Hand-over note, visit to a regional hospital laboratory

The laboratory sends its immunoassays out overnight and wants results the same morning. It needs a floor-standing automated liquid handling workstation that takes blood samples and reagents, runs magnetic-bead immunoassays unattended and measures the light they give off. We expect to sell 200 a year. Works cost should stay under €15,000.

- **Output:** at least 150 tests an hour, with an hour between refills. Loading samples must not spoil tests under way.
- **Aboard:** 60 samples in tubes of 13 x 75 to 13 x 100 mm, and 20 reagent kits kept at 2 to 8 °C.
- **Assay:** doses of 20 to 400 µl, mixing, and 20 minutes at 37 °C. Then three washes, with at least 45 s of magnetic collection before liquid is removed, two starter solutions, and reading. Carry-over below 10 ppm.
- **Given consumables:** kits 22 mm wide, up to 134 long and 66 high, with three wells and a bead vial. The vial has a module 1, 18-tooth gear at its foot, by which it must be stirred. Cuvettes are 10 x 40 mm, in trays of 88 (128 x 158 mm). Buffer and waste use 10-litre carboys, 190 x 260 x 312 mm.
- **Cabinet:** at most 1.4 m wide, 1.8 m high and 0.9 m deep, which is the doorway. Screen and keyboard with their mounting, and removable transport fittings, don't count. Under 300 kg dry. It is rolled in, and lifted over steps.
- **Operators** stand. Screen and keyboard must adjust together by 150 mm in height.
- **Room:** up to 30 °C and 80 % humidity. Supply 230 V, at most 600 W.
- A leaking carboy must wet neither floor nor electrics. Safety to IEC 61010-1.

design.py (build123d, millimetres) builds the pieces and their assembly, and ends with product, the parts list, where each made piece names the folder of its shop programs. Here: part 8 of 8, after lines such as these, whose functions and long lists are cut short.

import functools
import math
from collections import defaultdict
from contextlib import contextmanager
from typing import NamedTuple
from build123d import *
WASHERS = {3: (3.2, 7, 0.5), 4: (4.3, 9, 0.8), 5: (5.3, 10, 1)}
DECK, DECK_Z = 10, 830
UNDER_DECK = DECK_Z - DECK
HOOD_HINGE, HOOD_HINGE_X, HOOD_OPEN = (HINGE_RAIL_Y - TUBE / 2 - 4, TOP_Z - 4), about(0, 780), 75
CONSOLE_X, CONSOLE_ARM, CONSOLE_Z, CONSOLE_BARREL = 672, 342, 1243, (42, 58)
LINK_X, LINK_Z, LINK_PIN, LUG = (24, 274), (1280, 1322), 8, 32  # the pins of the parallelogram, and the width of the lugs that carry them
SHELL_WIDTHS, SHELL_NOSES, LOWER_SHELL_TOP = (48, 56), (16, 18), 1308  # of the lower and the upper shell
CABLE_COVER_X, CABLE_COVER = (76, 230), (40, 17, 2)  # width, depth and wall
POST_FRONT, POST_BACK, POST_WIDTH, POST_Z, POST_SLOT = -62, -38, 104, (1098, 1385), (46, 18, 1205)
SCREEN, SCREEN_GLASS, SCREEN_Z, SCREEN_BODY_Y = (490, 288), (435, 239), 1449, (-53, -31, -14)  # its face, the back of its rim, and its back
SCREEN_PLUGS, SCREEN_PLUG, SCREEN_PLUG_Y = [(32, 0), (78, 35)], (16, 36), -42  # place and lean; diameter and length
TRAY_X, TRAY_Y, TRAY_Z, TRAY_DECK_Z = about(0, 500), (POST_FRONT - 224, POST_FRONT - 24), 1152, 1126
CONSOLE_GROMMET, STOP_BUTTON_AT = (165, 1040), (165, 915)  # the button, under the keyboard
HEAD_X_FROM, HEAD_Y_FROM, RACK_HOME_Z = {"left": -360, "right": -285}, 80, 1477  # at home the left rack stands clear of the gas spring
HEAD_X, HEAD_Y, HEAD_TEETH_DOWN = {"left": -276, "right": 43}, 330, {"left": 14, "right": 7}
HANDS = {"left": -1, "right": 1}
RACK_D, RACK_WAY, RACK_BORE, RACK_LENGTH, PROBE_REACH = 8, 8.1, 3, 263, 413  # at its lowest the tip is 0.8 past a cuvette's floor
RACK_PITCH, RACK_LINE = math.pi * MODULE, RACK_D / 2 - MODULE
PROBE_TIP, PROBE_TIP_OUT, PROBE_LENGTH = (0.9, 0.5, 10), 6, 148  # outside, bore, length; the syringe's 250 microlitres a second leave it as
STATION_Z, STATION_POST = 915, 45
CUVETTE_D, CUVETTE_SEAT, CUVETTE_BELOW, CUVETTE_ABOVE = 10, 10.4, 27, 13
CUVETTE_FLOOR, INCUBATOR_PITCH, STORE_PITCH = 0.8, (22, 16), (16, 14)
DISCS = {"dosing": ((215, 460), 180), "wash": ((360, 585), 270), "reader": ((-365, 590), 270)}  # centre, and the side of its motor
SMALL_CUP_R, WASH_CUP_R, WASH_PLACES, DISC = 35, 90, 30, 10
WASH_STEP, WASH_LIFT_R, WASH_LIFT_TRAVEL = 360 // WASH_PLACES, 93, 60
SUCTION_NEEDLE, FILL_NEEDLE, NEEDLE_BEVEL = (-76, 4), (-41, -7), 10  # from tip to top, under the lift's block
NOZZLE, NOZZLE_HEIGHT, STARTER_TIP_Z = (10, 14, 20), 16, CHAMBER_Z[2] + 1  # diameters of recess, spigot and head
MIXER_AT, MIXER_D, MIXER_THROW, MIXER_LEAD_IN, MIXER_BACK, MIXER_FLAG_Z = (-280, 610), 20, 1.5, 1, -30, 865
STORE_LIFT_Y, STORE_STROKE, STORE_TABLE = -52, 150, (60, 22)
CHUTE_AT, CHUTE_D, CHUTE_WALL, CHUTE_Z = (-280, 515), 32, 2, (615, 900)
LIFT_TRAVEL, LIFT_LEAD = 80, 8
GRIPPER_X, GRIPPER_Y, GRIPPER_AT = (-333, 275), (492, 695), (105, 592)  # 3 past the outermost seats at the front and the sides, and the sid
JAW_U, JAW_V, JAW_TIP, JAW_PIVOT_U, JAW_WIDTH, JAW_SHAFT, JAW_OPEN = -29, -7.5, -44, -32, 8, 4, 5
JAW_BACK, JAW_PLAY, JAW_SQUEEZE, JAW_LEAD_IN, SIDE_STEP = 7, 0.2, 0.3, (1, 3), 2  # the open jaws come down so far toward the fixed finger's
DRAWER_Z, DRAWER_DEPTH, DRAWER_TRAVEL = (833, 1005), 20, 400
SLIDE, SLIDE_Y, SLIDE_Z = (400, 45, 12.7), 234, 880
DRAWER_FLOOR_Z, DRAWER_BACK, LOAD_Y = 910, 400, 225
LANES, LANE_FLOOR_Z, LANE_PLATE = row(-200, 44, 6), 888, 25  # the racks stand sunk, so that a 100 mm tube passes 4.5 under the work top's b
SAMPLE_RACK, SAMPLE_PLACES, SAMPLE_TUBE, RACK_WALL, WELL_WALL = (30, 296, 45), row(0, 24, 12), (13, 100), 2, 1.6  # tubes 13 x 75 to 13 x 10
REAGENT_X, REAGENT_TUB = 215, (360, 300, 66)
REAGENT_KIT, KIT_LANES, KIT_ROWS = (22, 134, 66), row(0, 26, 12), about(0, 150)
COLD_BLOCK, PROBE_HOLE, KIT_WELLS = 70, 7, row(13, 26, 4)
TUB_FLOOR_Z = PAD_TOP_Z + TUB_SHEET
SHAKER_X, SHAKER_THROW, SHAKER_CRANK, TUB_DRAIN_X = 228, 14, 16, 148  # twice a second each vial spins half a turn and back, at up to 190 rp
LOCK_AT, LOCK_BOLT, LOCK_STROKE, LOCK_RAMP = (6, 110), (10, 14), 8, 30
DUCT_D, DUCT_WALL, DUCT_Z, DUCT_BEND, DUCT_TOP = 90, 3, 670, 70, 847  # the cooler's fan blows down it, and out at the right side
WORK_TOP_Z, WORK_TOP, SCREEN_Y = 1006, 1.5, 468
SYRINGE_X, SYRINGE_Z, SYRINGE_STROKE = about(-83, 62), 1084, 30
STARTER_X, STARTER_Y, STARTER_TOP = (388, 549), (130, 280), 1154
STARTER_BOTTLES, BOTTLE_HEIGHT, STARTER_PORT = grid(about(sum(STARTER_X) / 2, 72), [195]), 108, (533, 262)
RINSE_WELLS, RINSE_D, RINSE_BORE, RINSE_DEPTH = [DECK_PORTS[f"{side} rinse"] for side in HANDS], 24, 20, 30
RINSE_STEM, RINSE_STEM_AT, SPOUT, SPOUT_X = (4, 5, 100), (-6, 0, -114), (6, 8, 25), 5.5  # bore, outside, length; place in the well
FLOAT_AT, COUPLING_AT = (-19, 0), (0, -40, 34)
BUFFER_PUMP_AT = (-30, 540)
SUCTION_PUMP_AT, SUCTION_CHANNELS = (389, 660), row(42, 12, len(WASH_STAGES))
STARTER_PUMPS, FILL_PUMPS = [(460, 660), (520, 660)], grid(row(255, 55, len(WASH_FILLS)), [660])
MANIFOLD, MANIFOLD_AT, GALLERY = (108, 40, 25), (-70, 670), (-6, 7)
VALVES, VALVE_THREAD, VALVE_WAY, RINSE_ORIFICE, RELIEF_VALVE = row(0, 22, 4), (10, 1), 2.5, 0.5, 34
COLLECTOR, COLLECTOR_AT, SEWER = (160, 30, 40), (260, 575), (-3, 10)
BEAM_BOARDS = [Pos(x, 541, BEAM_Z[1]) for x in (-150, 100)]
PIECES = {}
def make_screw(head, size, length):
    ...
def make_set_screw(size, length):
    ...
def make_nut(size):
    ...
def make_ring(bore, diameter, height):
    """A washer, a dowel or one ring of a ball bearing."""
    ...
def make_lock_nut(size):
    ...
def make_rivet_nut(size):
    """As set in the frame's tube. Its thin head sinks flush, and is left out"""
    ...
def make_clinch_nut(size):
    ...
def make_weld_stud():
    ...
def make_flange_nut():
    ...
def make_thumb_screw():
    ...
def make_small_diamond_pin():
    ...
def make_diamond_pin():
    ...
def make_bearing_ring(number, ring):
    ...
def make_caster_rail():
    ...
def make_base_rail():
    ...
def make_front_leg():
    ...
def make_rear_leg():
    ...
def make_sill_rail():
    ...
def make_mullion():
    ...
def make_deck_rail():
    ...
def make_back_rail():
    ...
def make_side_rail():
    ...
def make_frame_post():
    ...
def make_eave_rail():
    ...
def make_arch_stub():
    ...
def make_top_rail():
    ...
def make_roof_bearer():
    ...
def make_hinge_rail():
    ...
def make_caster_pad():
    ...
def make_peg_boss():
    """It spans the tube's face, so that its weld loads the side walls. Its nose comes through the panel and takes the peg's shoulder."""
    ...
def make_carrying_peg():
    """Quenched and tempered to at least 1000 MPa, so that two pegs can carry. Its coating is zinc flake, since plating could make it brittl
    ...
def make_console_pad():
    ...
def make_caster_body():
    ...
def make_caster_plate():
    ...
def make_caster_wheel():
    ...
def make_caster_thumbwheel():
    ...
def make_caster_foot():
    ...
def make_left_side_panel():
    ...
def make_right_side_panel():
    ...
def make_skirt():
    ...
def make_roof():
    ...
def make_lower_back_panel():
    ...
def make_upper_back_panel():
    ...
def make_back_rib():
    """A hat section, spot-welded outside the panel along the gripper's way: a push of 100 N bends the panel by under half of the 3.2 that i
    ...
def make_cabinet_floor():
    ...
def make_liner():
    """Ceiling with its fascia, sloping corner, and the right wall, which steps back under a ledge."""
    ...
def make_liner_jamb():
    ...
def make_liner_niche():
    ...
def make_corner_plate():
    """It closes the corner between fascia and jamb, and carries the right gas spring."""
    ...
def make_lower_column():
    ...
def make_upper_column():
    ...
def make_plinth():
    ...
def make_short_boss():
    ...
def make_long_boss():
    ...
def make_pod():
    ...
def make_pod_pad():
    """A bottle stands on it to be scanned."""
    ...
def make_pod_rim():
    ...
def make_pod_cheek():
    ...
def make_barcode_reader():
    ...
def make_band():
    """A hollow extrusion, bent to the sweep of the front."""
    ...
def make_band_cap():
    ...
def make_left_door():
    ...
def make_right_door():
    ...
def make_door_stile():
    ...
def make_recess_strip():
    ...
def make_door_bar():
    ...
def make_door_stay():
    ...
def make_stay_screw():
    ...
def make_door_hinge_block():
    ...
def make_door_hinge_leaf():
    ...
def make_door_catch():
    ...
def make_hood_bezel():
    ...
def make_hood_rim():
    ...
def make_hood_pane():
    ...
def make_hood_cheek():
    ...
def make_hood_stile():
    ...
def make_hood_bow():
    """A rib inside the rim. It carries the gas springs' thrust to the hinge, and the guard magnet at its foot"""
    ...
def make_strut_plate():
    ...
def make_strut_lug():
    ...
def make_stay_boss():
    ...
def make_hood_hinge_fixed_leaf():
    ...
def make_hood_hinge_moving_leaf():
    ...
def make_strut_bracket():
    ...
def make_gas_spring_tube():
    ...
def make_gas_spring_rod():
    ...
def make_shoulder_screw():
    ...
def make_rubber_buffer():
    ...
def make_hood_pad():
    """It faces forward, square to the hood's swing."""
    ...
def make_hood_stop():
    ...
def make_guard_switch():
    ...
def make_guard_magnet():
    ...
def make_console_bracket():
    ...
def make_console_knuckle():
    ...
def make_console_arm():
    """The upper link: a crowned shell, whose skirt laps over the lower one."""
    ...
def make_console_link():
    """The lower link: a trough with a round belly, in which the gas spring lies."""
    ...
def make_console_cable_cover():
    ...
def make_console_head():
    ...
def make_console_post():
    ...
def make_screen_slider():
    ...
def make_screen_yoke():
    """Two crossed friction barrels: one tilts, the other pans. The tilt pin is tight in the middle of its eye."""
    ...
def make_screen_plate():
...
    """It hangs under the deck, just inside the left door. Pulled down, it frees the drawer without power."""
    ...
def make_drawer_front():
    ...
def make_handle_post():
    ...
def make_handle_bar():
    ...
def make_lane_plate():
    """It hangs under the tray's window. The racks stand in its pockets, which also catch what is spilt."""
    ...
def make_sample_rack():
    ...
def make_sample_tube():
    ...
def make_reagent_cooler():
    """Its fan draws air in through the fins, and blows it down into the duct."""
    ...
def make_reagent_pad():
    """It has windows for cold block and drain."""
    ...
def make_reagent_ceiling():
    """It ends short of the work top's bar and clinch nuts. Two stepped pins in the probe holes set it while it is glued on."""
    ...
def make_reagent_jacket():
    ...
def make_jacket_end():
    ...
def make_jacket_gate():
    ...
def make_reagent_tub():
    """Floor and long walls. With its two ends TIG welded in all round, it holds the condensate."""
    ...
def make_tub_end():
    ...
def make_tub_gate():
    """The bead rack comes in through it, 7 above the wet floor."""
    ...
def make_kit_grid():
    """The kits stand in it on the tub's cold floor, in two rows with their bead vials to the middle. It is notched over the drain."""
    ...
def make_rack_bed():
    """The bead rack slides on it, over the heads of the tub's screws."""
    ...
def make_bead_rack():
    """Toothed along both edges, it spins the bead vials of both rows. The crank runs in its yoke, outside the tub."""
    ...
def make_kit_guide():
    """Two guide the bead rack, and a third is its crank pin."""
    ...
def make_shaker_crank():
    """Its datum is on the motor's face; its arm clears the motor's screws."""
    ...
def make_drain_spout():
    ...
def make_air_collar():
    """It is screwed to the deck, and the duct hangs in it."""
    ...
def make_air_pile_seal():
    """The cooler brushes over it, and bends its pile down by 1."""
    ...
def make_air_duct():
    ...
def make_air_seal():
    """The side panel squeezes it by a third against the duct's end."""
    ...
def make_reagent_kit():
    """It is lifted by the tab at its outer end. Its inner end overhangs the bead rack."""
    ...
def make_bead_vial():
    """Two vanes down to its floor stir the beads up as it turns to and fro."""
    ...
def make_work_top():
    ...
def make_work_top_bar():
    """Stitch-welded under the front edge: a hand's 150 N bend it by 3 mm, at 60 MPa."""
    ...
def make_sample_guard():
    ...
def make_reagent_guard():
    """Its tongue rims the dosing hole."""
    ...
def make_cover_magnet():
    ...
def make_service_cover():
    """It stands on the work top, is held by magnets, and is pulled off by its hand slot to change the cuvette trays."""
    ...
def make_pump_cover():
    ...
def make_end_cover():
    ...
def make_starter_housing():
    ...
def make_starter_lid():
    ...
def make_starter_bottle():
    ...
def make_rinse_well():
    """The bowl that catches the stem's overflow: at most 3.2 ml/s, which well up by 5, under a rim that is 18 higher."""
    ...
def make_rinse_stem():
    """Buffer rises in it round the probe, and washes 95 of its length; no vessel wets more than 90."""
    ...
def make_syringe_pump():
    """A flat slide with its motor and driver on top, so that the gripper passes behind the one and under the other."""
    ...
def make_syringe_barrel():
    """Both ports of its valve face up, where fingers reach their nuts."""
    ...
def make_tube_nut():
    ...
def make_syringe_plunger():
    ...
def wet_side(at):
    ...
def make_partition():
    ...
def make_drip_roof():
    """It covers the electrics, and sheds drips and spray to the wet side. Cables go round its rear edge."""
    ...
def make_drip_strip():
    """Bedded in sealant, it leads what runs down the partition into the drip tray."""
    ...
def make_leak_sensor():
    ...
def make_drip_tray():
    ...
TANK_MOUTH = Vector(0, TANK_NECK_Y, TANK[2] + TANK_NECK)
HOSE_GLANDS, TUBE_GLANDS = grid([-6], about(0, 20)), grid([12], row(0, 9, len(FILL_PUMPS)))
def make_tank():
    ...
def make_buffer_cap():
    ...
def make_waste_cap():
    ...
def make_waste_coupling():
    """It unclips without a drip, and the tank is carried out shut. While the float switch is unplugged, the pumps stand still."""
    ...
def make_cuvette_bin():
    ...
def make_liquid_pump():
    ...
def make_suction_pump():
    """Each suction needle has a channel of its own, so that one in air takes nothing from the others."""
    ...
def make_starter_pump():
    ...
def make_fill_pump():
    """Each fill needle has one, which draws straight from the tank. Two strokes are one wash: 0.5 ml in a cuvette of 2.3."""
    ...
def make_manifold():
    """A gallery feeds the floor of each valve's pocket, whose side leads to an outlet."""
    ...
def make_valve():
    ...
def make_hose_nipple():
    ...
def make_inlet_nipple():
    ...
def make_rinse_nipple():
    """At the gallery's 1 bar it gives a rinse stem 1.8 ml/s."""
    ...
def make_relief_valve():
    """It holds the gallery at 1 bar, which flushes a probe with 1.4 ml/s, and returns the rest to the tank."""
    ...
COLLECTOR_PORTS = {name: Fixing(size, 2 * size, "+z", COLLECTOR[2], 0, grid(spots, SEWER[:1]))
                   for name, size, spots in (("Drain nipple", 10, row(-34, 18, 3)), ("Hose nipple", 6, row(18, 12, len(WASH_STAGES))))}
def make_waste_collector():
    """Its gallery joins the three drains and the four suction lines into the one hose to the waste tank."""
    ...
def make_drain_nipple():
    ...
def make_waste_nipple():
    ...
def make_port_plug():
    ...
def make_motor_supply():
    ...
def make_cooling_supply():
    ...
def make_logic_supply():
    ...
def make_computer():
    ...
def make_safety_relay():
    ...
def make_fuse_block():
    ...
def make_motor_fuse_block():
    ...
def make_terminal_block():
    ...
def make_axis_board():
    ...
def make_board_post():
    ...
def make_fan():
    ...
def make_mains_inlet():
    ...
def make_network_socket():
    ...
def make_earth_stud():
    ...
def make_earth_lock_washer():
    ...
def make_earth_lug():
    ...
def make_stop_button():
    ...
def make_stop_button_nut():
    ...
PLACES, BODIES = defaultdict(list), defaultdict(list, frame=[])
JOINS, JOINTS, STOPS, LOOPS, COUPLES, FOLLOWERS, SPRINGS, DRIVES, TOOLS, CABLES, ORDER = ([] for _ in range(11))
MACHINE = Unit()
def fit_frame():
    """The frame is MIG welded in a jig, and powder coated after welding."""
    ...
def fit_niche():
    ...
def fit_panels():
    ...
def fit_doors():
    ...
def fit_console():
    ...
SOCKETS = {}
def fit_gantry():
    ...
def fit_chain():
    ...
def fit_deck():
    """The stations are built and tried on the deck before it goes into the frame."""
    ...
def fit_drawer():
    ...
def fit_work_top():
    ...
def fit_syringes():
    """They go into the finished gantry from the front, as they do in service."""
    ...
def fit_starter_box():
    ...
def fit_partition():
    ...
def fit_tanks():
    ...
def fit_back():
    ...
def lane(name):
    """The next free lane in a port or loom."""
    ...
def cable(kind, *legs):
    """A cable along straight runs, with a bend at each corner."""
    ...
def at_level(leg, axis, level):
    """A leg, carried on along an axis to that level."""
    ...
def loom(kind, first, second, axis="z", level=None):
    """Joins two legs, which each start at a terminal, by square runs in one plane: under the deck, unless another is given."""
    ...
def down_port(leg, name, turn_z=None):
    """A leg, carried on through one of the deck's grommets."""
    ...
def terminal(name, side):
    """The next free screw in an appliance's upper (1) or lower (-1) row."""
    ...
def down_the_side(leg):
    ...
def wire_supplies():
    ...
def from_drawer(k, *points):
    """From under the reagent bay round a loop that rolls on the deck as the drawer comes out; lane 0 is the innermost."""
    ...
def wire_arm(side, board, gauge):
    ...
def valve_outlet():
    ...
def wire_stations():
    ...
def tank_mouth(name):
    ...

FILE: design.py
def plumb():
    """Every line runs from one spigot to one other. The hoses' clips are left out"""
    manifold, collector = (MACHINE.within(wet_side(at)) for at in (MANIFOLD_AT, COLLECTOR_AT))

    def nozzle(at, outlet, height=24):
        x, z = (7, 16) if at in STARTER_PUMPS + FILL_PUMPS else (10, height)
        return MACHINE.within(wet_side(at)).via((x if outlet else -x, 30, z))

    def dip(gland):
        return tank_mouth("buffer").via((*gland, 5 - TANK_MOUTH.Z))

    def spigot(name, reach):
        """The collector's next free nipple of that kind."""
        at = COLLECTOR_PORTS[name].spots[lane(name)]
        return collector.via(*[(*at, COLLECTOR[2] + 12 + far) for far in (0, reach)])

    def fall(leg):
        """A drain, carried on downhill from the leg's end to the collector."""
        cable("drain", leg, at_level(spigot("Drain nipple", 66), "z", 650)[::-1])
    loom("hose", dip(HOSE_GLANDS[0]), at_level(at_level(nozzle(BUFFER_PUMP_AT, False), "z", 615), "y", 460))
    loom("hose", nozzle(BUFFER_PUMP_AT, True), manifold.via(*[(-MANIFOLD[0] / 2 - far, *GALLERY) for far in (12, 55)]), level=612)
    loom("hose", dip(HOSE_GLANDS[1]), at_level(manifold.via(*[(MANIFOLD[0] / 2 + RELIEF_VALVE + far, *GALLERY) for far in (0, 40)]), "y", 460))
    for at in RINSE_WELLS:
        well = MACHINE.within(Pos(*at, WORK_TOP_Z))
        loom("hose", well.via(RINSE_STEM_AT), valve_outlet())
        fall(at_level(well.via((SPOUT_X, 0, -RINSE_DEPTH - SPOUT[2])), "z", 730))
    tub = at_level(from_drawer(0, (TUB_DRAIN_X, 0, TUB_FLOOR_Z - SPOUT[2]), (TUB_DRAIN_X, 0, DECK_Z + 34)), "z", DUCT_Z + 65)
    fall(tub + MACHINE.via((tub[-1][1].X, LOAD_Y + DUCT_D, DUCT_Z + 55)))
    cable("waste", collector.via(*[(COLLECTOR[0] / 2 + far, *SEWER) for far in (12, 110)]), tank_mouth("waste").via(Vector(COUPLING_AT) - (0, 60, 0), COUPLING_AT))
    for k, (x, y) in enumerate(SUCTION_SPOTS + FILL_SPOTS):
        suction = k < len(SUCTION_SPOTS)
        top = (SUCTION_NEEDLE if suction else FILL_NEEDLE)[1]
        leg = SOCKETS["wash head"].via((x, y, top), (x, y, top + 22), (3 * k - 58, min(y, 20), 50), sweep=24) + MACHINE.via((412 + 4 * k, 480, 1095), sweep=30)
        loom("tube", down_port(leg, "liquids", DECK_Z + 50), nozzle(SUCTION_PUMP_AT, False, SUCTION_CHANNELS[k]) if suction else nozzle(FILL_PUMPS[k - len(SUCTION_SPOTS)], True))
    for gland, at in zip(TUBE_GLANDS, FILL_PUMPS[::-1]):
        loom("tube", dip(gland), nozzle(at, False))
    for height in SUCTION_CHANNELS:
        loom("tube", spigot("Hose nipple", 30), nozzle(SUCTION_PUMP_AT, True, height))
    for k, (bottle, pump, needle_at) in enumerate(zip(STARTER_BOTTLES, STARTER_PUMPS, STARTER_SPOTS)):
        x, y = STARTER_PORT[0] - 3 + 6 * k, STARTER_PORT[1]
        leg = MACHINE.via((*bottle, WORK_TOP_Z + 3), (*bottle, STARTER_TOP - 14), (x, y, STARTER_TOP - 14), (x, y, SLIDE_Z), (x, 448, SLIDE_Z), (470, 448, SLIDE_Z))
        loom("tube", down_port(leg, "liquids"), nozzle(pump, False))
        leg = SOCKETS["injector"].via(*[(*needle_at, STARTER_TIP_Z + FILL_NEEDLE[1] - FILL_NEEDLE[0] + rise) for rise in (0, 30)])
        loom("dark tube", at_level(at_level(down_port(leg, "left liquids"), "z", UNDER_DECK - 30), "y", CHUTE_AT[1] - CHUTE_D), nozzle(pump, True))


def wire_console():
    """Signal and power hang from the screen with slack for its rise, pass through the post and the arm's cable cover, and loop beside the bracket."""
    arm, post, screen, tray = (SOCKETS[name] for name in ("console arm", "console post", "screen", "tray"))
    (y, z), foot, covered = CONSOLE_GROMMET, SCREEN_Z - SCREEN[1] / 2, LINK_Z[0] - SHELL_NOSES[0] - CABLE_COVER[1] / 2
    for k, (source, place) in enumerate(zip(("Computer", "Fuse block"), screen_plugs())):
        aside, slot = 7 * k - 3.5, POST_SLOT[2] - 14 + 22 * k
        leg = (screen.within(place).via((0, 0, -SCREEN_PLUG[1]), (0, 0, -SCREEN_PLUG[1] - 36), sweep=30)
               + post.via((0, POST_FRONT - 50, slot), (0, 10, slot), (-40, 10, covered - 12), sweep=30)
               + arm.via((CABLE_COVER_X[1] + 30, aside, covered), (CABLE_COVER_X[0] + 16 - 20 * k, aside, covered), (24, -22 - 6 * k, 1200), sweep=20)
               + MACHINE.via((CONSOLE_X - 16, y + 22 - 8 * k, 1182 - 14 * k), (716 - 46 * k, y + aside, 1110), (682 - 44 * k, y + aside, 1074), (676, y + aside, z), sweep=30)
               + MACHINE.via((585, y + aside, z)))
        loom("console", terminal(source, 1), down_the_side(leg))
    ferrite = screen.via((-12, SCREEN_PLUG_Y, foot - 44), (-21, SCREEN_PLUG_Y, foot - 72))
    cable("ferrite", ferrite)
    cable("motor", screen.via((2, SCREEN_PLUG_Y, foot), (-28, SCREEN_PLUG_Y, foot - 94), sweep=20), post.via((8, POST_FRONT - 60, POST_SLOT[2] + 12)),
          tray.via((0, sum(TRAY_Y) / 2 + 62, TRAY_Z + 5)))


def lay_cables():
    """The looms are tied to the frame every 150 mm; ties and plugs are not drawn"""
    wire_supplies()
    for side, board, gauge in zip(HANDS, BEAM_BOARDS, PRESSURE_SEATS):
        wire_arm(side, board, gauge)
    wire_stations()
    plumb()
    wire_console()


def fit_machine():
    fit_frame()
    fit_partition()
    fit_deck()
    fit_drawer()
    fit_niche()
    fit_work_top()
    fit_gantry()
    fit_syringes()
    fit_chain()
    fit_starter_box()
    fit_panels()
    fit_tanks()
    fit_doors()
    fit_console()
    fit_back()
    lay_cables()


def head_to(side, x, y):
    return {f"{side} X": x - HEAD_X[side], f"{side} Y": y - HEAD_Y}


def probes_to(**tips):
    return {f"{side} Z": z + PROBE_REACH - RACK_HOME_Z + HEAD_TEETH_DOWN[side] * RACK_PITCH for side, z in tips.items()}


def gripper_to(x, y):
    return {"gripper X": x - GRIPPER_AT[0], "gripper Y": y - GRIPPER_AT[1]}


def liquid_ways():
    """Through each probe, and up each rinse stem and out through its well's drain."""
    probes = [([SOCKETS[f"{side} probe"].point((0, 0, -down)) for down in (RACK_LENGTH + 1, PROBE_REACH - 1)], 0.8 * PROBE_TIP[1]) for side in HANDS]
    mouths = (Vector(RINSE_STEM_AT), Vector(SPOUT_X, 0, -RINSE_DEPTH - SPOUT[2]))
    wells = [([mouth + (x, y, WORK_TOP_Z + 1) for mouth in mouths], 0.8 * RINSE_STEM[0]) for x, y in RINSE_WELLS]
    return [{"of": "water", "in": mouth, "out": foot, "bore": bore} for (mouth, foot), bore in probes + wells]

def one_test():
    """Load drawer and cuvettes; draw sample and reagent; dose both onto a cuvette's floor; meanwhile wash, mix and read others."""
    (x, y), up, floor = DISCS["dosing"][0], {"left Z": 0, "right Z": 0}, STATION_Z - CUVETTE_BELOW + CUVETTE_FLOOR + 0.5
    mixer, rinse = (MIXER_AT[0] + MIXER_THROW, MIXER_AT[1]), (RINSE_WELLS[0][0] + RINSE_STEM_AT[0], RINSE_WELLS[0][1])
    moves = [
        {"hood": HOOD_OPEN - 15, "drawer lock": LOCK_STROKE, **gripper_to(GRIPPER_X[0], GRIPPER_AT[1])},
        {"drawer": 0.75 * DRAWER_TRAVEL, "store lift": STORE_STROKE},
        {"drawer": 0, "store lift": 0},
        {"drawer lock": 0, "shaker": 720, "jaw": JAW_OPEN, **gripper_to(x + SIDE_STEP, y + SMALL_CUP_R),
         **head_to("left", LANES[1], LOAD_Y + SAMPLE_PLACES[0]), **head_to("right", REAGENT_X + KIT_LANES[-1], LOAD_Y + KIT_ROWS[0] + KIT_WELLS[1])},
        {**probes_to(left=955, right=950), "gripper Z": -LIFT_TRAVEL, "wash lift": -WASH_LIFT_TRAVEL, "shutter": -180},
        {"left syringe": SYRINGE_STROKE / 3, "right syringe": SYRINGE_STROKE, "mixer": 1080},
        {**up, "gripper Z": 0, "wash lift": 0, "shutter": 0},
        {**head_to("left", x, y - SMALL_CUP_R), **gripper_to(*mixer), "jaw": 0, "wash disc": 4 * WASH_STEP, "reader disc": 90},
        {**probes_to(left=floor), "left syringe": 0, "gripper Z": -LIFT_TRAVEL},
        {**up, "gripper Z": 0},
        {**head_to("left", *rinse), **head_to("right", x, y - SMALL_CUP_R)},
        {**probes_to(left=WORK_TOP_Z + RINSE_STEM_AT[2] + 5, right=floor), "right syringe": 0},
        {**up, **gripper_to(*GRIPPER_AT)},
        {**head_to("left", HEAD_X["left"], HEAD_Y), **head_to("right", HEAD_X["right"], HEAD_Y), "dosing disc": 180, "hood": 0},
    ]
    return [{"move": move, "seconds": 1.5 if "store lift" in move else 1} for move in moves]


if __name__ == "__main__":
    fit_machine()
    assembly = Compound(children=[
        PLACES["Mullion"][0] * make_mullion(),  # Mullion-1
        PLACES["Hinge rail"][0] * make_hinge_rail(),  # Hinge rail-1
        PLACES["Cabinet floor"][0] * make_cabinet_floor(),  # Cabinet floor-1
        PLACES["Plinth"][0] * make_plinth(),  # Plinth-1
        PLACES["Partition"][0] * make_partition(),  # Partition-1
        PLACES["Suction pump"][0] * make_suction_pump(),  # Suction pump-1
        PLACES["Manifold"][0] * make_manifold(),  # Manifold-1
        PLACES["Inlet nipple"][0] * make_inlet_nipple(),  # Inlet nipple-1
        PLACES["Motor supply"][0] * make_motor_supply(),  # Motor supply-1
        PLACES["Cooling supply"][0] * make_cooling_supply(),  # Cooling supply-1
        PLACES["Logic supply"][0] * make_logic_supply(),  # Logic supply-1
        PLACES["Computer"][0] * make_computer(),  # Computer-1
        PLACES["Safety relay"][0] * make_safety_relay(),  # Safety relay-1
        PLACES["Fuse block"][0] * make_fuse_block(),  # Fuse block-1
        PLACES["Terminal block"][0] * make_terminal_block(),  # Terminal block-1
        PLACES["Drip roof"][0] * make_drip_roof(),  # Drip roof-1
        PLACES["Drip strip"][0] * make_drip_strip(),  # Drip strip-1
        PLACES["Deck"][0] * make_deck(),  # Deck-1
        PLACES["Drawer lock"][0] * make_drawer_lock(),  # Drawer lock-1
        PLACES["Drawer lock bolt"][0] * make_drawer_lock_bolt(),  # Drawer lock bolt-1
        PLACES["Mixer motor"][0] * make_mixer_motor(),  # Mixer motor-1
        PLACES["Mixer motor rotor"][0] * make_mixer_motor_rotor(),  # Mixer motor rotor-1
        PLACES["Mixer cup"][0] * make_mixer_cup(),  # Mixer cup-1
        PLACES["Mixer bracket"][0] * make_mixer_bracket(),  # Mixer bracket-1
        PLACES["Dark chamber"][0] * make_dark_chamber(),  # Dark chamber-1
        PLACES["Wall velvet"][0] * make_wall_velvet(),  # Wall velvet-1
        PLACES["Detector mount"][0] * make_detector_mount(),  # Detector mount-1
        PLACES["Shutter crank"][0] * make_shutter_crank(),  # Shutter crank-1
        PLACES["Shutter blade"][0] * make_shutter_blade(),  # Shutter blade-1
        PLACES["Shutter cover"][0] * make_shutter_cover(),  # Shutter cover-1
        PLACES["Detector"][0] * make_detector(),  # Detector-1
        PLACES["Reader disc"][0] * make_reader_disc(),  # Reader disc-1
        PLACES["Chamber lid"][0] * make_chamber_lid(),  # Chamber lid-1
        PLACES["Lid felt"][0] * make_lid_felt(),  # Lid felt-1
        PLACES["Light ring cushion"][0] * make_light_ring_cushion(),  # Light ring cushion-1
        PLACES["Light ring"][0] * make_light_ring(),  # Light ring-1
        PLACES["Wash disc"][0] * make_wash_disc(),  # Wash disc-1
        PLACES["Lift stand"][0] * make_lift_stand(),  # Lift stand-1
        PLACES["Small diamond pin"][0] * make_small_diamond_pin(),  # Small diamond pin-1
        PLACES["Needle bracket"][0] * make_needle_bracket(),  # Needle bracket-1
        PLACES["Needle plate"][0] * make_needle_plate(),  # Needle plate-1
        PLACES["Needle keeper"][0] * make_needle_keeper(),  # Needle keeper-1
        PLACES["Dosing disc"][0] * make_dosing_disc(),  # Dosing disc-1
        PLACES["Gripper rail"][0] * make_gripper_rail(),  # Gripper rail-1
        PLACES["Gripper belt clamp"][0] * make_gripper_belt_clamp(),  # Gripper belt clamp-1
        PLACES["Idler spacer"][0] * make_idler_spacer(),  # Idler spacer-1
        PLACES["Gripper X belt"][0] * make_gripper_x_belt(),  # Gripper X belt-1
        PLACES["Gripper foot"][0] * make_gripper_foot(),  # Gripper foot-1
        PLACES["Store lift"][0] * make_store_lift(),  # Store lift-1
        PLACES["Store lift table"][0] * make_store_lift_table(),  # Store lift table-1
        PLACES["Tray nest"][0] * make_tray_nest(),  # Tray nest-1
        PLACES["Gripper arm"][0] * make_gripper_arm(),  # Gripper arm-1
        PLACES["Gripper arm rail"][0] * make_gripper_arm_rail(),  # Gripper arm rail-1
        PLACES["Gripper Y belt"][0] * make_gripper_y_belt(),  # Gripper Y belt-1
        PLACES["Jaw bracket"][0] * make_jaw_bracket(),  # Jaw bracket-1
        PLACES["Fixed finger"][0] * make_fixed_finger(),  # Fixed finger-1
        PLACES["Jaw solenoid"][0] * make_jaw_solenoid(),  # Jaw solenoid-1
        PLACES["Jaw solenoid shaft"][0] * make_jaw_solenoid_shaft(),  # Jaw solenoid shaft-1
        PLACES["Moving finger"][0] * make_moving_finger(),  # Moving finger-1
        PLACES["Thread insert"][0] * make_thread_insert(),  # Thread insert-1
        PLACES["Incubator block"][0] * make_incubator_block(),  # Incubator block-1
        PLACES["Heater mat"][0] * make_heater_mat(),  # Heater mat-1
        PLACES["Thermistor"][0] * make_thermistor(),  # Thermistor-1
        PLACES["Thermal cut out"][0] * make_thermal_cut_out(),  # Thermal cut out-1
        PLACES["Waste chute"][0] * make_waste_chute(),  # Waste chute-1
        PLACES["Air seal"][0] * make_air_seal(),  # Air seal-1
        PLACES["Drawer tray"][0] * make_drawer_tray(),  # Drawer tray-1
        PLACES["Drawer front"][0] * make_drawer_front(),  # Drawer front-1
        PLACES["Handle bar"][0] * make_handle_bar(),  # Handle bar-1
        PLACES["Lane plate"][0] * make_lane_plate(),  # Lane plate-1
        PLACES["Reagent cooler"][0] * make_reagent_cooler(),  # Reagent cooler-1
        PLACES["Shaker crank"][0] * make_shaker_crank(),  # Shaker crank-1
        PLACES["Reagent pad"][0] * make_reagent_pad(),  # Reagent pad-1
        PLACES["Reagent tub"][0] * make_reagent_tub(),  # Reagent tub-1
        PLACES["Tub end"][0] * make_tub_end(),  # Tub end-1
        PLACES["Tub gate"][0] * make_tub_gate(),  # Tub gate-1
        PLACES["Kit grid"][0] * make_kit_grid(),  # Kit grid-1
        PLACES["Work top"][0] * make_work_top(),  # Work top-1
        PLACES["Work top bar"][0] * make_work_top_bar(),  # Work top bar-1
        PLACES["Pump cover"][0] * make_pump_cover(),  # Pump cover-1
        PLACES["End cover"][0] * make_end_cover(),  # End cover-1
        PLACES["Reagent ceiling"][0] * make_reagent_ceiling(),  # Reagent ceiling-1
        PLACES["Service cover"][0] * make_service_cover(),  # Service cover-1
        PLACES["Beam"][0] * make_beam(),  # Beam-1
        PLACES["X rail"][0] * make_x_rail(),  # X rail-1
        PLACES["X scale"][0] * make_x_scale(),  # X scale-1
        PLACES["Bulkhead"][0] * make_bulkhead(),  # Bulkhead-1
        PLACES["Panel grommet"][0] * make_panel_grommet(),  # Panel grommet-1
        PLACES["Cable trough"][0] * make_cable_trough(),  # Cable trough-1
        PLACES["Starter housing"][0] * make_starter_housing(),  # Starter housing-1
        PLACES["Starter lid"][0] * make_starter_lid(),  # Starter lid-1
        PLACES["Liner"][0] * make_liner(),  # Liner-1
        PLACES["Liner jamb"][0] * make_liner_jamb(),  # Liner jamb-1
        PLACES["Liner niche"][0] * make_liner_niche(),  # Liner niche-1
        PLACES["Corner plate"][0] * make_corner_plate(),  # Corner plate-1
        PLACES["Strut lug"][0] * make_strut_lug(),  # Strut lug-1
        PLACES["Strut plate"][0] * make_strut_plate(),  # Strut plate-1
        PLACES["Hood rim"][0] * make_hood_rim(),  # Hood rim-1
        PLACES["Hood bezel"][0] * make_hood_bezel(),  # Hood bezel-1
        PLACES["Hood stile"][0] * make_hood_stile(),  # Hood stile-1
        PLACES["Hood bow"][0] * make_hood_bow(),  # Hood bow-1
        PLACES["Hood pane"][0] * make_hood_pane(),  # Hood pane-1
        PLACES["Hood cheek"][0] * make_hood_cheek(),  # Hood cheek-1
        PLACES["Hood hinge fixed leaf"][0] * make_hood_hinge_fixed_leaf(),  # Hood hinge fixed leaf-1
        PLACES["Hood hinge moving leaf"][0] * make_hood_hinge_moving_leaf(),  # Hood hinge moving leaf-1
        PLACES["Left side panel"][0] * make_left_side_panel(),  # Left side panel-1
        PLACES["Pod"][0] * make_pod(),  # Pod-1
        PLACES["Pod rim"][0] * make_pod_rim(),  # Pod rim-1
        PLACES["Pod cheek"][0] * make_pod_cheek(),  # Pod cheek-1
        PLACES["Barcode reader"][0] * make_barcode_reader(),  # Barcode reader-1
        PLACES["Band"][0] * make_band(),  # Band-1
        PLACES["Band cap"][0] * make_band_cap(),  # Band cap-1
        PLACES["Lower column"][0] * make_lower_column(),  # Lower column-1
        PLACES["Upper column"][0] * make_upper_column(),  # Upper column-1
        PLACES["Right side panel"][0] * make_right_side_panel(),  # Right side panel-1
        PLACES["Door stile"][0] * make_door_stile(),  # Door stile-1
        PLACES["Cord grip"][0] * make_cord_grip(),  # Cord grip-1
        PLACES["Stop button"][0] * make_stop_button(),  # Stop button-1
        PLACES["Stop button nut"][0] * make_stop_button_nut(),  # Stop button nut-1
        PLACES["Recess strip"][0] * make_recess_strip(),  # Recess strip-1
        PLACES["Roof"][0] * make_roof(),  # Roof-1
        PLACES["Drip tray"][0] * make_drip_tray(),  # Drip tray-1
        PLACES["Leak sensor"][0] * make_leak_sensor(),  # Leak sensor-1
        PLACES["Cuvette bin"][0] * make_cuvette_bin(),  # Cuvette bin-1
        PLACES["Left door"][0] * make_left_door(),  # Left door-1
        PLACES["Right door"][0] * make_right_door(),  # Right door-1
        PLACES["Console bracket"][0] * make_console_bracket(),  # Console bracket-1
        PLACES["Console knuckle"][0] * make_console_knuckle(),  # Console knuckle-1
        PLACES["Console arm"][0] * make_console_arm(),  # Console arm-1
        PLACES["Console link"][0] * make_console_link(),  # Console link-1
        PLACES["Console head"][0] * make_console_head(),  # Console head-1
        PLACES["Console post"][0] * make_console_post(),  # Console post-1
        PLACES["Console cable cover"][0] * make_console_cable_cover(),  # Console cable cover-1
        PLACES["Screen slider"][0] * make_screen_slider(),  # Screen slider-1
        PLACES["Screen yoke"][0] * make_screen_yoke(),  # Screen yoke-1
        PLACES["Screen plate"][0] * make_screen_plate(),  # Screen plate-1
        PLACES["Keyboard tray"][0] * make_keyboard_tray(),  # Keyboard tray-1
        PLACES["Screen"][0] * make_screen(),  # Screen-1
        PLACES["Keyboard"][0] * make_keyboard(),  # Keyboard-1
        PLACES["Mouse"][0] * make_mouse(),  # Mouse-1
        PLACES["Lower back panel"][0] * make_lower_back_panel(),  # Lower back panel-1
        PLACES["Mains inlet"][0] * make_mains_inlet(),  # Mains inlet-1
        PLACES["Network socket"][0] * make_network_socket(),  # Network socket-1
        PLACES["Upper back panel"][0] * make_upper_back_panel(),  # Upper back panel-1
        PLACES["Liquid pump"][0] * make_liquid_pump(),  # Liquid pump-1
        PLACES["Magnet holder"][0] * make_magnet_holder(),  # Magnet holder-1
        PLACES["Back rail"][0] * make_back_rail(),  # Back rail-1
        PLACES["Relief valve"][0] * make_relief_valve(),  # Relief valve-1
        PLACES["Waste collector"][0] * make_waste_collector(),  # Waste collector-1
        PLACES["Waste nipple"][0] * make_waste_nipple(),  # Waste nipple-1
        PLACES["Motor fuse block"][0] * make_motor_fuse_block(),  # Motor fuse block-1
        PLACES["Starter nozzle"][0] * make_starter_nozzle(),  # Starter nozzle-1
        PLACES["Release knob"][0] * make_release_knob(),  # Release knob-1
        PLACES["Air collar"][0] * make_air_collar(),  # Air collar-1
        PLACES["Air duct"][0] * make_air_duct(),  # Air duct-1
        PLACES["Air pile seal"][0] * make_air_pile_seal(),  # Air pile seal-1
        PLACES["Jacket end"][0] * make_jacket_end(),  # Jacket end-1
        PLACES["Jacket gate"][0] * make_jacket_gate(),  # Jacket gate-1
        PLACES["Rack bed"][0] * make_rack_bed(),  # Rack bed-1
        PLACES["Bead rack"][0] * make_bead_rack(),  # Bead rack-1
        PLACES["Sample guard"][0] * make_sample_guard(),  # Sample guard-1
        PLACES["Reagent guard"][0] * make_reagent_guard(),  # Reagent guard-1
        PLACES["Pump hatch"][0] * make_pump_hatch(),  # Pump hatch-1
        PLACES["Chain trough"][0] * make_chain_trough(),  # Chain trough-1
        PLACES["Chain mast"][0] * make_chain_mast(),  # Chain mast-1
        PLACES["Pod pad"][0] * make_pod_pad(),  # Pod pad-1
        PLACES["Buffer cap"][0] * make_buffer_cap(),  # Buffer cap-1
        PLACES["Waste cap"][0] * make_waste_cap(),  # Waste cap-1
        PLACES["Waste coupling"][0] * make_waste_coupling(),  # Waste coupling-1
        PLACES["Back rib"][0] * make_back_rib(),  # Back rib-1
        PLACES["Mast spacer"][0] * make_mast_spacer(),  # Mast spacer-1
        PLACES["Port plug"][0] * make_port_plug(),  # Port plug-1
        *[place * make_caster_rail() for place in PLACES["Caster rail"]],  # Caster rail
        *[place * make_base_rail() for place in PLACES["Base rail"]],  # Base rail
        *[place * make_front_leg() for place in PLACES["Front leg"]],  # Front leg
        *[place * make_rear_leg() for place in PLACES["Rear leg"]],  # Rear leg
        *[place * make_sill_rail() for place in PLACES["Sill rail"]],  # Sill rail
        *[place * make_deck_rail() for place in PLACES["Deck rail"]],  # Deck rail
        *[place * make_side_rail() for place in PLACES["Side rail"]],  # Side rail
        *[place * make_frame_post() for place in PLACES["Frame post"]],  # Frame post
        *[place * make_eave_rail() for place in PLACES["Eave rail"]],  # Eave rail
        *[place * make_arch_stub() for place in PLACES["Arch stub"]],  # Arch stub
        *[place * make_top_rail() for place in PLACES["Top rail"]],  # Top rail
        *[place * make_roof_bearer() for place in PLACES["Roof bearer"]],  # Roof bearer
        *[place * make_caster_pad() for place in PLACES["Caster pad"]],  # Caster pad
        *[place * make_peg_boss() for place in PLACES["Peg boss"]],  # Peg boss
        *[place * make_console_pad() for place in PLACES["Console pad"]],  # Console pad
        *[place * make_stay_boss() for place in PLACES["Stay boss"]],  # Stay boss
        *[place * make_earth_stud() for place in PLACES["Earth stud"]],  # Earth stud
        *[place * make_earth_lock_washer() for place in PLACES["Earth lock washer"]],  # Earth lock washer
        *[place * make_earth_lug() for place in PLACES["Earth lug"]],  # Earth lug
        *[place * make_caster_body() for place in PLACES["Caster body"]],  # Caster body
        *[place * make_caster_wheel() for place in PLACES["Caster wheel"]],  # Caster wheel
        *[place * make_caster_thumbwheel() for place in PLACES["Caster thumbwheel"]],  # Caster thumbwheel
        *[place * make_caster_foot() for place in PLACES["Caster foot"]],  # Caster foot
        *[place * make_caster_plate() for place in PLACES["Caster plate"]],  # Caster plate
        *[place * make_short_boss() for place in PLACES["Short boss"]],  # Short boss
        *[place * make_door_catch() for place in PLACES["Door catch"]],  # Door catch
        *[place * make_starter_pump() for place in PLACES["Starter pump"]],  # Starter pump
        *[place * make_valve() for place in PLACES["Valve"]],  # Valve
        *[place * make_hose_nipple() for place in PLACES["Hose nipple"]],  # Hose nipple
        *[place * make_board_post() for place in PLACES["Board post"]],  # Board post
        *[place * make_axis_board() for place in PLACES["Axis board"]],  # Axis board
        *[place * make_deck_grommet() for place in PLACES["Deck grommet"]],  # Deck grommet
        *[place * make_spindle_housing() for place in PLACES["Spindle housing"]],  # Spindle housing
        *[place * make_spindle() for place in PLACES["Spindle"]],  # Spindle
        *[place * make_home_switch() for place in PLACES["Home switch"]],  # Home switch
        *[place * make_wave_spring() for place in PLACES["Wave spring"]],  # Wave spring
        *[place * make_home_vane() for place in PLACES["Home vane"]],  # Home vane
        *[place * make_disc_pulley() for place in PLACES["Disc pulley"]],  # Disc pulley
        *[place * make_deck_motor() for place in PLACES["Deck motor"]],  # Deck motor
        *[place * make_deck_motor_rotor() for place in PLACES["Deck motor rotor"]],  # Deck motor rotor
        *[place * make_motor_pulley() for place in PLACES["Motor pulley"]],  # Motor pulley
        *[place * make_disc_belt() for place in PLACES["Disc belt"]],  # Disc belt
        *[place * make_station_post() for place in PLACES["Station post"]],  # Station post
        *[place * make_guard_switch() for place in PLACES["Guard switch"]],  # Guard switch
        *[place * make_shutter_motor() for place in PLACES["Shutter motor"]],  # Shutter motor
        *[place * make_shutter_motor_rotor() for place in PLACES["Shutter motor rotor"]],  # Shutter motor rotor
        *[place * make_cuvette() for place in PLACES["Cuvette"]],  # Cuvette
        *[place * make_fill_needle() for place in PLACES["Fill needle"]],  # Fill needle
        *[place * make_wash_magnet() for place in PLACES["Wash magnet"]],  # Wash magnet
        *[place * make_lift_plate() for place in PLACES["Lift plate"]],  # Lift plate
        *[place * make_small_carriage() for place in PLACES["Small carriage"]],  # Small carriage
        *[place * make_lift_rail() for place in PLACES["Lift rail"]],  # Lift rail
        *[place * make_lift_block() for place in PLACES["Lift block"]],  # Lift block
        *[place * make_lead_nut() for place in PLACES["Lead nut"]],  # Lead nut
        *[place * make_lift_flag() for place in PLACES["Lift flag"]],  # Lift flag
        *[place * make_lift_head() for place in PLACES["Lift head"]],  # Lift head
        *[place * make_lift_motor() for place in PLACES["Lift motor"]],  # Lift motor
        *[place * make_lift_motor_rotor() for place in PLACES["Lift motor rotor"]],  # Lift motor rotor
        *[place * make_needle_collar() for place in PLACES["Needle collar"]],  # Needle collar
        *[place * make_needle_spring() for place in PLACES["Needle spring"]],  # Needle spring
        *[place * make_suction_needle() for place in PLACES["Suction needle"]],  # Suction needle
        *[place * make_large_carriage() for place in PLACES["Large carriage"]],  # Large carriage
        *[place * make_idler_sleeve() for place in PLACES["Idler sleeve"]],  # Idler sleeve
        *[place * make_idler() for place in PLACES["Idler"]],  # Idler
        *[place * make_cuvette_tray() for place in PLACES["Cuvette tray"]],  # Cuvette tray
        *[place * make_y_belt_clamp() for place in PLACES["Y belt clamp"]],  # Y belt clamp
        *[place * make_y_motor() for place in PLACES["Y motor"]],  # Y motor
        *[place * make_y_motor_rotor() for place in PLACES["Y motor rotor"]],  # Y motor rotor
        *[place * make_incubator_jacket() for place in PLACES["Incubator jacket"]],  # Incubator jacket
        *[place * make_gantry_upright() for place in PLACES["Gantry upright"]],  # Gantry upright
        *[place * make_diamond_pin() for place in PLACES["Diamond pin"]],  # Diamond pin
        *[place * make_rubber_buffer() for place in PLACES["Rubber buffer"]],  # Rubber buffer
        *[place * make_guard_magnet() for place in PLACES["Guard magnet"]],  # Guard magnet
        *[place * make_handle_post() for place in PLACES["Handle post"]],  # Handle post
        *[place * make_slide_case() for place in PLACES["Slide case"]],  # Slide case
        *[place * make_slide_runner() for place in PLACES["Slide runner"]],  # Slide runner
        *[place * make_drawer_cheek() for place in PLACES["Drawer cheek"]],  # Drawer cheek
        *[place * make_drain_spout() for place in PLACES["Drain spout"]],  # Drain spout
        *[place * make_kit_guide() for place in PLACES["Kit guide"]],  # Kit guide
        *[place * make_reagent_jacket() for place in PLACES["Reagent jacket"]],  # Reagent jacket
        *[place * make_reagent_kit() for place in PLACES["Reagent kit"]],  # Reagent kit
        *[place * make_sample_rack() for place in PLACES["Sample rack"]],  # Sample rack
        *[place * make_sample_tube() for place in PLACES["Sample tube"]],  # Sample tube
        *[place * make_syringe_pump() for place in PLACES["Syringe pump"]],  # Syringe pump
        *[place * make_syringe_plunger() for place in PLACES["Syringe plunger"]],  # Syringe plunger
        *[place * make_syringe_barrel() for place in PLACES["Syringe barrel"]],  # Syringe barrel
        *[place * make_cover_magnet() for place in PLACES["Cover magnet"]],  # Cover magnet
        *[place * make_rinse_well() for place in PLACES["Rinse well"]],  # Rinse well
        *[place * make_rinse_stem() for place in PLACES["Rinse stem"]],  # Rinse stem
        *[place * make_x_belt_clamp() for place in PLACES["X belt clamp"]],  # X belt clamp
        *[place * make_x_motor() for place in PLACES["X motor"]],  # X motor
        *[place * make_x_motor_rotor() for place in PLACES["X motor rotor"]],  # X motor rotor
        *[place * make_x_pulley() for place in PLACES["X pulley"]],  # X pulley
        *[place * make_x_idler_sleeve() for place in PLACES["X idler sleeve"]],  # X idler sleeve
        *[place * make_x_idler() for place in PLACES["X idler"]],  # X idler
        *[place * make_x_belt() for place in PLACES["X belt"]],  # X belt
        *[place * make_saddle() for place in PLACES["Saddle"]],  # Saddle
        *[place * make_read_head() for place in PLACES["Read head"]],  # Read head
        *[place * make_loop_bracket() for place in PLACES["Loop bracket"]],  # Loop bracket
        *[place * make_harness_clip() for place in PLACES["Harness clip"]],  # Harness clip
        *[place * make_arm_plate() for place in PLACES["Arm plate"]],  # Arm plate
        *[place * make_y_rail() for place in PLACES["Y rail"]],  # Y rail
        *[place * make_y_scale() for place in PLACES["Y scale"]],  # Y scale
        *[place * make_y_belt() for place in PLACES["Y belt"]],  # Y belt
        *[place * make_pinion_cage() for place in PLACES["Pinion cage"]],  # Pinion cage

        *[place * make_probe_rack() for place in PLACES["Probe rack"]],  # Probe rack
        *[place * make_rack_cap() for place in PLACES["Rack cap"]],  # Rack cap
        *[place * make_probe_holder() for place in PLACES["Probe holder"]],  # Probe holder
        *[place * make_probe() for place in PLACES["Probe"]],  # Probe
        *[place * make_probe_tip() for place in PLACES["Probe tip"]],  # Probe tip
        *[place * make_probe_lug() for place in PLACES["Probe lug"]],  # Probe lug
        *[place * make_probe_nut() for place in PLACES["Probe nut"]],  # Probe nut
        *[place * make_pinion() for place in PLACES["Pinion"]],  # Pinion
        *[place * make_slider_plate() for place in PLACES["Slider plate"]],  # Slider plate
        *[place * make_z_motor_plate() for place in PLACES["Z motor plate"]],  # Z motor plate
        *[place * make_z_motor() for place in PLACES["Z motor"]],  # Z motor
        *[place * make_z_motor_rotor() for place in PLACES["Z motor rotor"]],  # Z motor rotor
        *[place * make_shaft_coupling() for place in PLACES["Shaft coupling"]],  # Shaft coupling
        *[place * make_square_shaft() for place in PLACES["Square shaft"]],  # Square shaft
        *[place * make_arm_nose() for place in PLACES["Arm nose"]],  # Arm nose
        *[place * make_arm_cover() for place in PLACES["Arm cover"]],  # Arm cover
        *[place * make_small_grommet() for place in PLACES["Small grommet"]],  # Small grommet
        *[place * make_pressure_sensor() for place in PLACES["Pressure sensor"]],  # Pressure sensor
        *[place * make_starter_bottle() for place in PLACES["Starter bottle"]],  # Starter bottle
        *[place * make_thumb_screw() for place in PLACES["Thumb screw"]],  # Thumb screw
        *[place * make_hood_stop() for place in PLACES["Hood stop"]],  # Hood stop
        *[place * make_hood_pad() for place in PLACES["Hood pad"]],  # Hood pad
        *[place * make_weld_stud() for place in PLACES["Weld stud"]],  # Weld stud
        *[place * make_gas_spring_tube() for place in PLACES["Gas spring tube"]],  # Gas spring tube
        *[place * make_gas_spring_rod() for place in PLACES["Gas spring rod"]],  # Gas spring rod
        *[place * make_shoulder_screw() for place in PLACES["Shoulder screw"]],  # Shoulder screw
        *[place * make_strut_bracket() for place in PLACES["Strut bracket"]],  # Strut bracket
        *[place * make_flange_nut() for place in PLACES["Flange nut"]],  # Flange nut
        *[place * make_skirt() for place in PLACES["Skirt"]],  # Skirt
        *[place * make_long_boss() for place in PLACES["Long boss"]],  # Long boss
        *[place * make_carrying_peg() for place in PLACES["Carrying peg"]],  # Carrying peg
        *[place * make_tank() for place in PLACES["Tank"]],  # Tank
        *[place * make_door_bar() for place in PLACES["Door bar"]],  # Door bar
        *[place * make_door_hinge_leaf() for place in PLACES["Door hinge leaf"]],  # Door hinge leaf
        *[place * make_door_hinge_block() for place in PLACES["Door hinge block"]],  # Door hinge block
        *[place * make_door_stay() for place in PLACES["Door stay"]],  # Door stay
        *[place * make_stay_screw() for place in PLACES["Stay screw"]],  # Stay screw
        *[place * make_fan() for place in PLACES["Fan"]],  # Fan
        *[place * make_fill_pump() for place in PLACES["Fill pump"]],  # Fill pump
        *[place * make_rinse_nipple() for place in PLACES["Rinse nipple"]],  # Rinse nipple
        *[place * make_drain_nipple() for place in PLACES["Drain nipple"]],  # Drain nipple
        *[place * make_magnet_post() for place in PLACES["Magnet post"]],  # Magnet post
        *[place * make_idler_washer() for place in PLACES["Idler washer"]],  # Idler washer
        *[place * make_tray_rib() for place in PLACES["Tray rib"]],  # Tray rib
        *[place * make_bead_vial() for place in PLACES["Bead vial"]],  # Bead vial
        *[place * make_x_idler_washer() for place in PLACES["X idler washer"]],  # X idler washer
        *[place * make_probe_bush() for place in PLACES["Probe bush"]],  # Probe bush
        *[place * make_tube_nut() for place in PLACES["Tube nut"]],  # Tube nut
        *[place * make_chain_end() for place in PLACES["Chain end"]],  # Chain end
        *[place * make_bearing_ring("6001", "inner") for place in PLACES["Bearing 6001 inner ring"]],  # Bearing 6001 inner ring
        *[place * make_bearing_ring("6001", "outer") for place in PLACES["Bearing 6001 outer ring"]],  # Bearing 6001 outer ring
        *[place * make_bearing_ring("6800", "inner") for place in PLACES["Bearing 6800 inner ring"]],  # Bearing 6800 inner ring
        *[place * make_bearing_ring("6800", "outer") for place in PLACES["Bearing 6800 outer ring"]],  # Bearing 6800 outer ring
        *[place * make_bearing_ring("684", "inner") for place in PLACES["Bearing 684 inner ring"]],  # Bearing 684 inner ring
        *[place * make_bearing_ring("684", "outer") for place in PLACES["Bearing 684 outer ring"]],  # Bearing 684 outer ring
        *[place * make_screw("Button", 3, 10) for place in PLACES["Button screw M3x10"]],  # Button screw M3x10
        *[place * make_screw("Button", 3, 12) for place in PLACES["Button screw M3x12"]],  # Button screw M3x12
        *[place * make_screw("Button", 3, 25) for place in PLACES["Button screw M3x25"]],  # Button screw M3x25
        *[place * make_screw("Button", 3, 35) for place in PLACES["Button screw M3x35"]],  # Button screw M3x35
        *[place * make_screw("Button", 3, 6) for place in PLACES["Button screw M3x6"]],  # Button screw M3x6
        *[place * make_screw("Button", 3, 8) for place in PLACES["Button screw M3x8"]],  # Button screw M3x8
        *[place * make_screw("Button", 4, 10) for place in PLACES["Button screw M4x10"]],  # Button screw M4x10
        *[place * make_screw("Button", 4, 12) for place in PLACES["Button screw M4x12"]],  # Button screw M4x12
        *[place * make_screw("Button", 4, 16) for place in PLACES["Button screw M4x16"]],  # Button screw M4x16
        *[place * make_screw("Button", 4, 25) for place in PLACES["Button screw M4x25"]],  # Button screw M4x25
        *[place * make_screw("Button", 4, 6) for place in PLACES["Button screw M4x6"]],  # Button screw M4x6
        *[place * make_screw("Button", 4, 8) for place in PLACES["Button screw M4x8"]],  # Button screw M4x8
        *[place * make_screw("Button", 5, 16) for place in PLACES["Button screw M5x16"]],  # Button screw M5x16
        *[place * make_screw("Button", 5, 30) for place in PLACES["Button screw M5x30"]],  # Button screw M5x30
        *[place * make_screw("Button", 6, 12) for place in PLACES["Button screw M6x12"]],  # Button screw M6x12
        *[place * make_screw("Cap", 2.5, 6) for place in PLACES["Cap screw M2.5x6"]],  # Cap screw M2.5x6
        *[place * make_screw("Cap", 2.5, 8) for place in PLACES["Cap screw M2.5x8"]],  # Cap screw M2.5x8
        *[place * make_screw("Cap", 3, 10) for place in PLACES["Cap screw M3x10"]],  # Cap screw M3x10
        *[place * make_screw("Cap", 3, 12) for place in PLACES["Cap screw M3x12"]],  # Cap screw M3x12
        *[place * make_screw("Cap", 3, 14) for place in PLACES["Cap screw M3x14"]],  # Cap screw M3x14
        *[place * make_screw("Cap", 3, 16) for place in PLACES["Cap screw M3x16"]],  # Cap screw M3x16
        *[place * make_screw("Cap", 3, 20) for place in PLACES["Cap screw M3x20"]],  # Cap screw M3x20
        *[place * make_screw("Cap", 3, 30) for place in PLACES["Cap screw M3x30"]],  # Cap screw M3x30
        *[place * make_screw("Cap", 3, 35) for place in PLACES["Cap screw M3x35"]],  # Cap screw M3x35
        *[place * make_screw("Cap", 3, 6) for place in PLACES["Cap screw M3x6"]],  # Cap screw M3x6
        *[place * make_screw("Cap", 3, 8) for place in PLACES["Cap screw M3x8"]],  # Cap screw M3x8
        *[place * make_screw("Cap", 4, 10) for place in PLACES["Cap screw M4x10"]],  # Cap screw M4x10
        *[place * make_screw("Cap", 4, 12) for place in PLACES["Cap screw M4x12"]],  # Cap screw M4x12
        *[place * make_screw("Cap", 4, 14) for place in PLACES["Cap screw M4x14"]],  # Cap screw M4x14
        *[place * make_screw("Cap", 4, 16) for place in PLACES["Cap screw M4x16"]],  # Cap screw M4x16
        *[place * make_screw("Cap", 4, 20) for place in PLACES["Cap screw M4x20"]],  # Cap screw M4x20
        *[place * make_screw("Cap", 4, 30) for place in PLACES["Cap screw M4x30"]],  # Cap screw M4x30
        *[place * make_screw("Cap", 4, 40) for place in PLACES["Cap screw M4x40"]],  # Cap screw M4x40
        *[place * make_screw("Cap", 4, 45) for place in PLACES["Cap screw M4x45"]],  # Cap screw M4x45
        *[place * make_screw("Cap", 4, 70) for place in PLACES["Cap screw M4x70"]],  # Cap screw M4x70
        *[place * make_screw("Cap", 5, 12) for place in PLACES["Cap screw M5x12"]],  # Cap screw M5x12
        *[place * make_screw("Cap", 5, 45) for place in PLACES["Cap screw M5x45"]],  # Cap screw M5x45
        *[place * make_screw("Cap", 5, 50) for place in PLACES["Cap screw M5x50"]],  # Cap screw M5x50
        *[place * make_screw("Cap", 6, 20) for place in PLACES["Cap screw M6x20"]],  # Cap screw M6x20
        *[place * make_screw("Cap", 6, 25) for place in PLACES["Cap screw M6x25"]],  # Cap screw M6x25
        *[place * make_clinch_nut(3) for place in PLACES["Clinch nut M3"]],  # Clinch nut M3
        *[place * make_clinch_nut(4) for place in PLACES["Clinch nut M4"]],  # Clinch nut M4
        *[place * make_clinch_nut(5) for place in PLACES["Clinch nut M5"]],  # Clinch nut M5
        *[place * make_ring(0, 2, 20) for place in PLACES["Dowel 2x20"]],  # Dowel 2x20
        *[place * make_ring(0, 2, 6) for place in PLACES["Dowel 2x6"]],  # Dowel 2x6
        *[place * make_ring(0, 3, 10) for place in PLACES["Dowel 3x10"]],  # Dowel 3x10
        *[place * make_ring(0, 3, 6) for place in PLACES["Dowel 3x6"]],  # Dowel 3x6
        *[place * make_ring(0, 5, 20) for place in PLACES["Dowel 5x20"]],  # Dowel 5x20
        *[place * make_lock_nut(3) for place in PLACES["Lock nut M3"]],  # Lock nut M3
        *[place * make_lock_nut(5) for place in PLACES["Lock nut M5"]],  # Lock nut M5
        *[place * make_nut(3) for place in PLACES["Nut M3"]],  # Nut M3
        *[place * make_nut(4) for place in PLACES["Nut M4"]],  # Nut M4
        *[place * make_nut(6) for place in PLACES["Nut M6"]],  # Nut M6
        *[place * make_rivet_nut(4) for place in PLACES["Rivet nut M4"]],  # Rivet nut M4
        *[place * make_rivet_nut(5) for place in PLACES["Rivet nut M5"]],  # Rivet nut M5
        *[place * make_rivet_nut(6) for place in PLACES["Rivet nut M6"]],  # Rivet nut M6
        *[place * make_set_screw(3, 4) for place in PLACES["Set screw M3x4"]],  # Set screw M3x4
        *[place * make_set_screw(3, 5) for place in PLACES["Set screw M3x5"]],  # Set screw M3x5
        *[place * make_set_screw(3, 6) for place in PLACES["Set screw M3x6"]],  # Set screw M3x6
        *[place * make_set_screw(4, 6) for place in PLACES["Set screw M4x6"]],  # Set screw M4x6
        *[place * make_set_screw(4, 20) for place in PLACES["Set screw M4x20"]],  # Set screw M4x20
        *[place * make_ring(*WASHERS[3]) for place in PLACES["Washer M3"]],  # Washer M3
        *[place * make_ring(*WASHERS[4]) for place in PLACES["Washer M4"]],  # Washer M4
        *[place * make_ring(*WASHERS[5]) for place in PLACES["Washer M5"]],  # Washer M5
    ])

    product = {
        "name": "WEGO AutoLumis 3000 immunoassay analyser",
        "yearly": 200,
        "pieces": {name: PIECES[name] for name in PLACES},
        "bodies": BODIES,
        "joins": JOINS,
        "joints": JOINTS,
        "stops": STOPS,
        "loops": LOOPS,
        "couples": COUPLES,
        "followers": FOLLOWERS,
        "springs": SPRINGS,
        "drives": DRIVES,
        "tools": TOOLS,
        # 230 V, 2.6 A: inlet with switch, fuses and filter > terminal block > three supplies; frame, partition, sides and lower back each have an earth stud.
        # 24 V, 14.6 A: motor supply > safety relay, three circuits in a row > motor fuse block, all in 2.5 square mm; from there a 7.5 A fuse and a lead of
        #   1 square mm to the power socket (10 A) of each of the six axis boards. The stop button cuts all six;
        #   the hood's switch the loading, middle and beam boards; the drawer's switch only the beam boards. Heater, washer and reader work on during loading.
        # 12 V, 12.5 A: cooling supply > 2.5 square mm > fuse block > reagent cooler 5 A (fuse 7.5), computer 2.5 A (4), screen 2.1 A (3), two fans (1 each).
        # 24 V, 1.5 A, not cut by the safety relay: logic supply > fuse block (1 A) > logic socket of the loading board > CAN chain, terminated at the computer
        #   and on the last board. The six boards draw 0.5 A from it; each makes the 5 V for its controller and sensors with a converter of its own.
        # An axis board has three stepper drivers of 2 A (motor 1 to 3), three switch inputs (sensor 1 to 3), three encoder inputs (scale 1 to 3), five switches
        # with fuses of 3 A (load 1 to 5), an analog socket and a capacitance meter with a driven shield (probe). The drivers' stick-on heat sinks are not drawn
        #   Beam boards, one for each arm: motors X, Y, Z; X and Y home, two read heads, Z encoder; level and crash (probe); clot pressure (analog);
        #     loads: Z brake, syringe pump, whose own driver hangs on the bus tap.
        #   Loading board: motors store lift, shaker; store home, bolt contact, leak sensor; loads: drawer lock, store lift brake.
        #   Left bay board: motors reader disc, shutter, mixer; reader and mixer home; loads: heater through its cut-out, buffer pump, three fill pumps; thermistor.
        #   Middle bay board: motors gripper X, Y, Z; their home switches; loads: two syringe feed valves, jaw; buffer float.
        #   Right bay board: motors dosing disc, wash disc, wash lift; their home switches; loads: two rinse valves, suction pump, two starter pumps; waste float.
        # The computer has the CAN bus, the network socket, the detector, the barcode reader, the screen and, through the screen's hub, the keyboard.
        "cables": CABLES,
        "order": ORDER,
        "show": one_test(),
        "spec": {"grams": 265000,
                 "volts": 230, "watts": 600, "hot": {"Heater mat-1": 42}, "flows": liquid_ways()},
    }
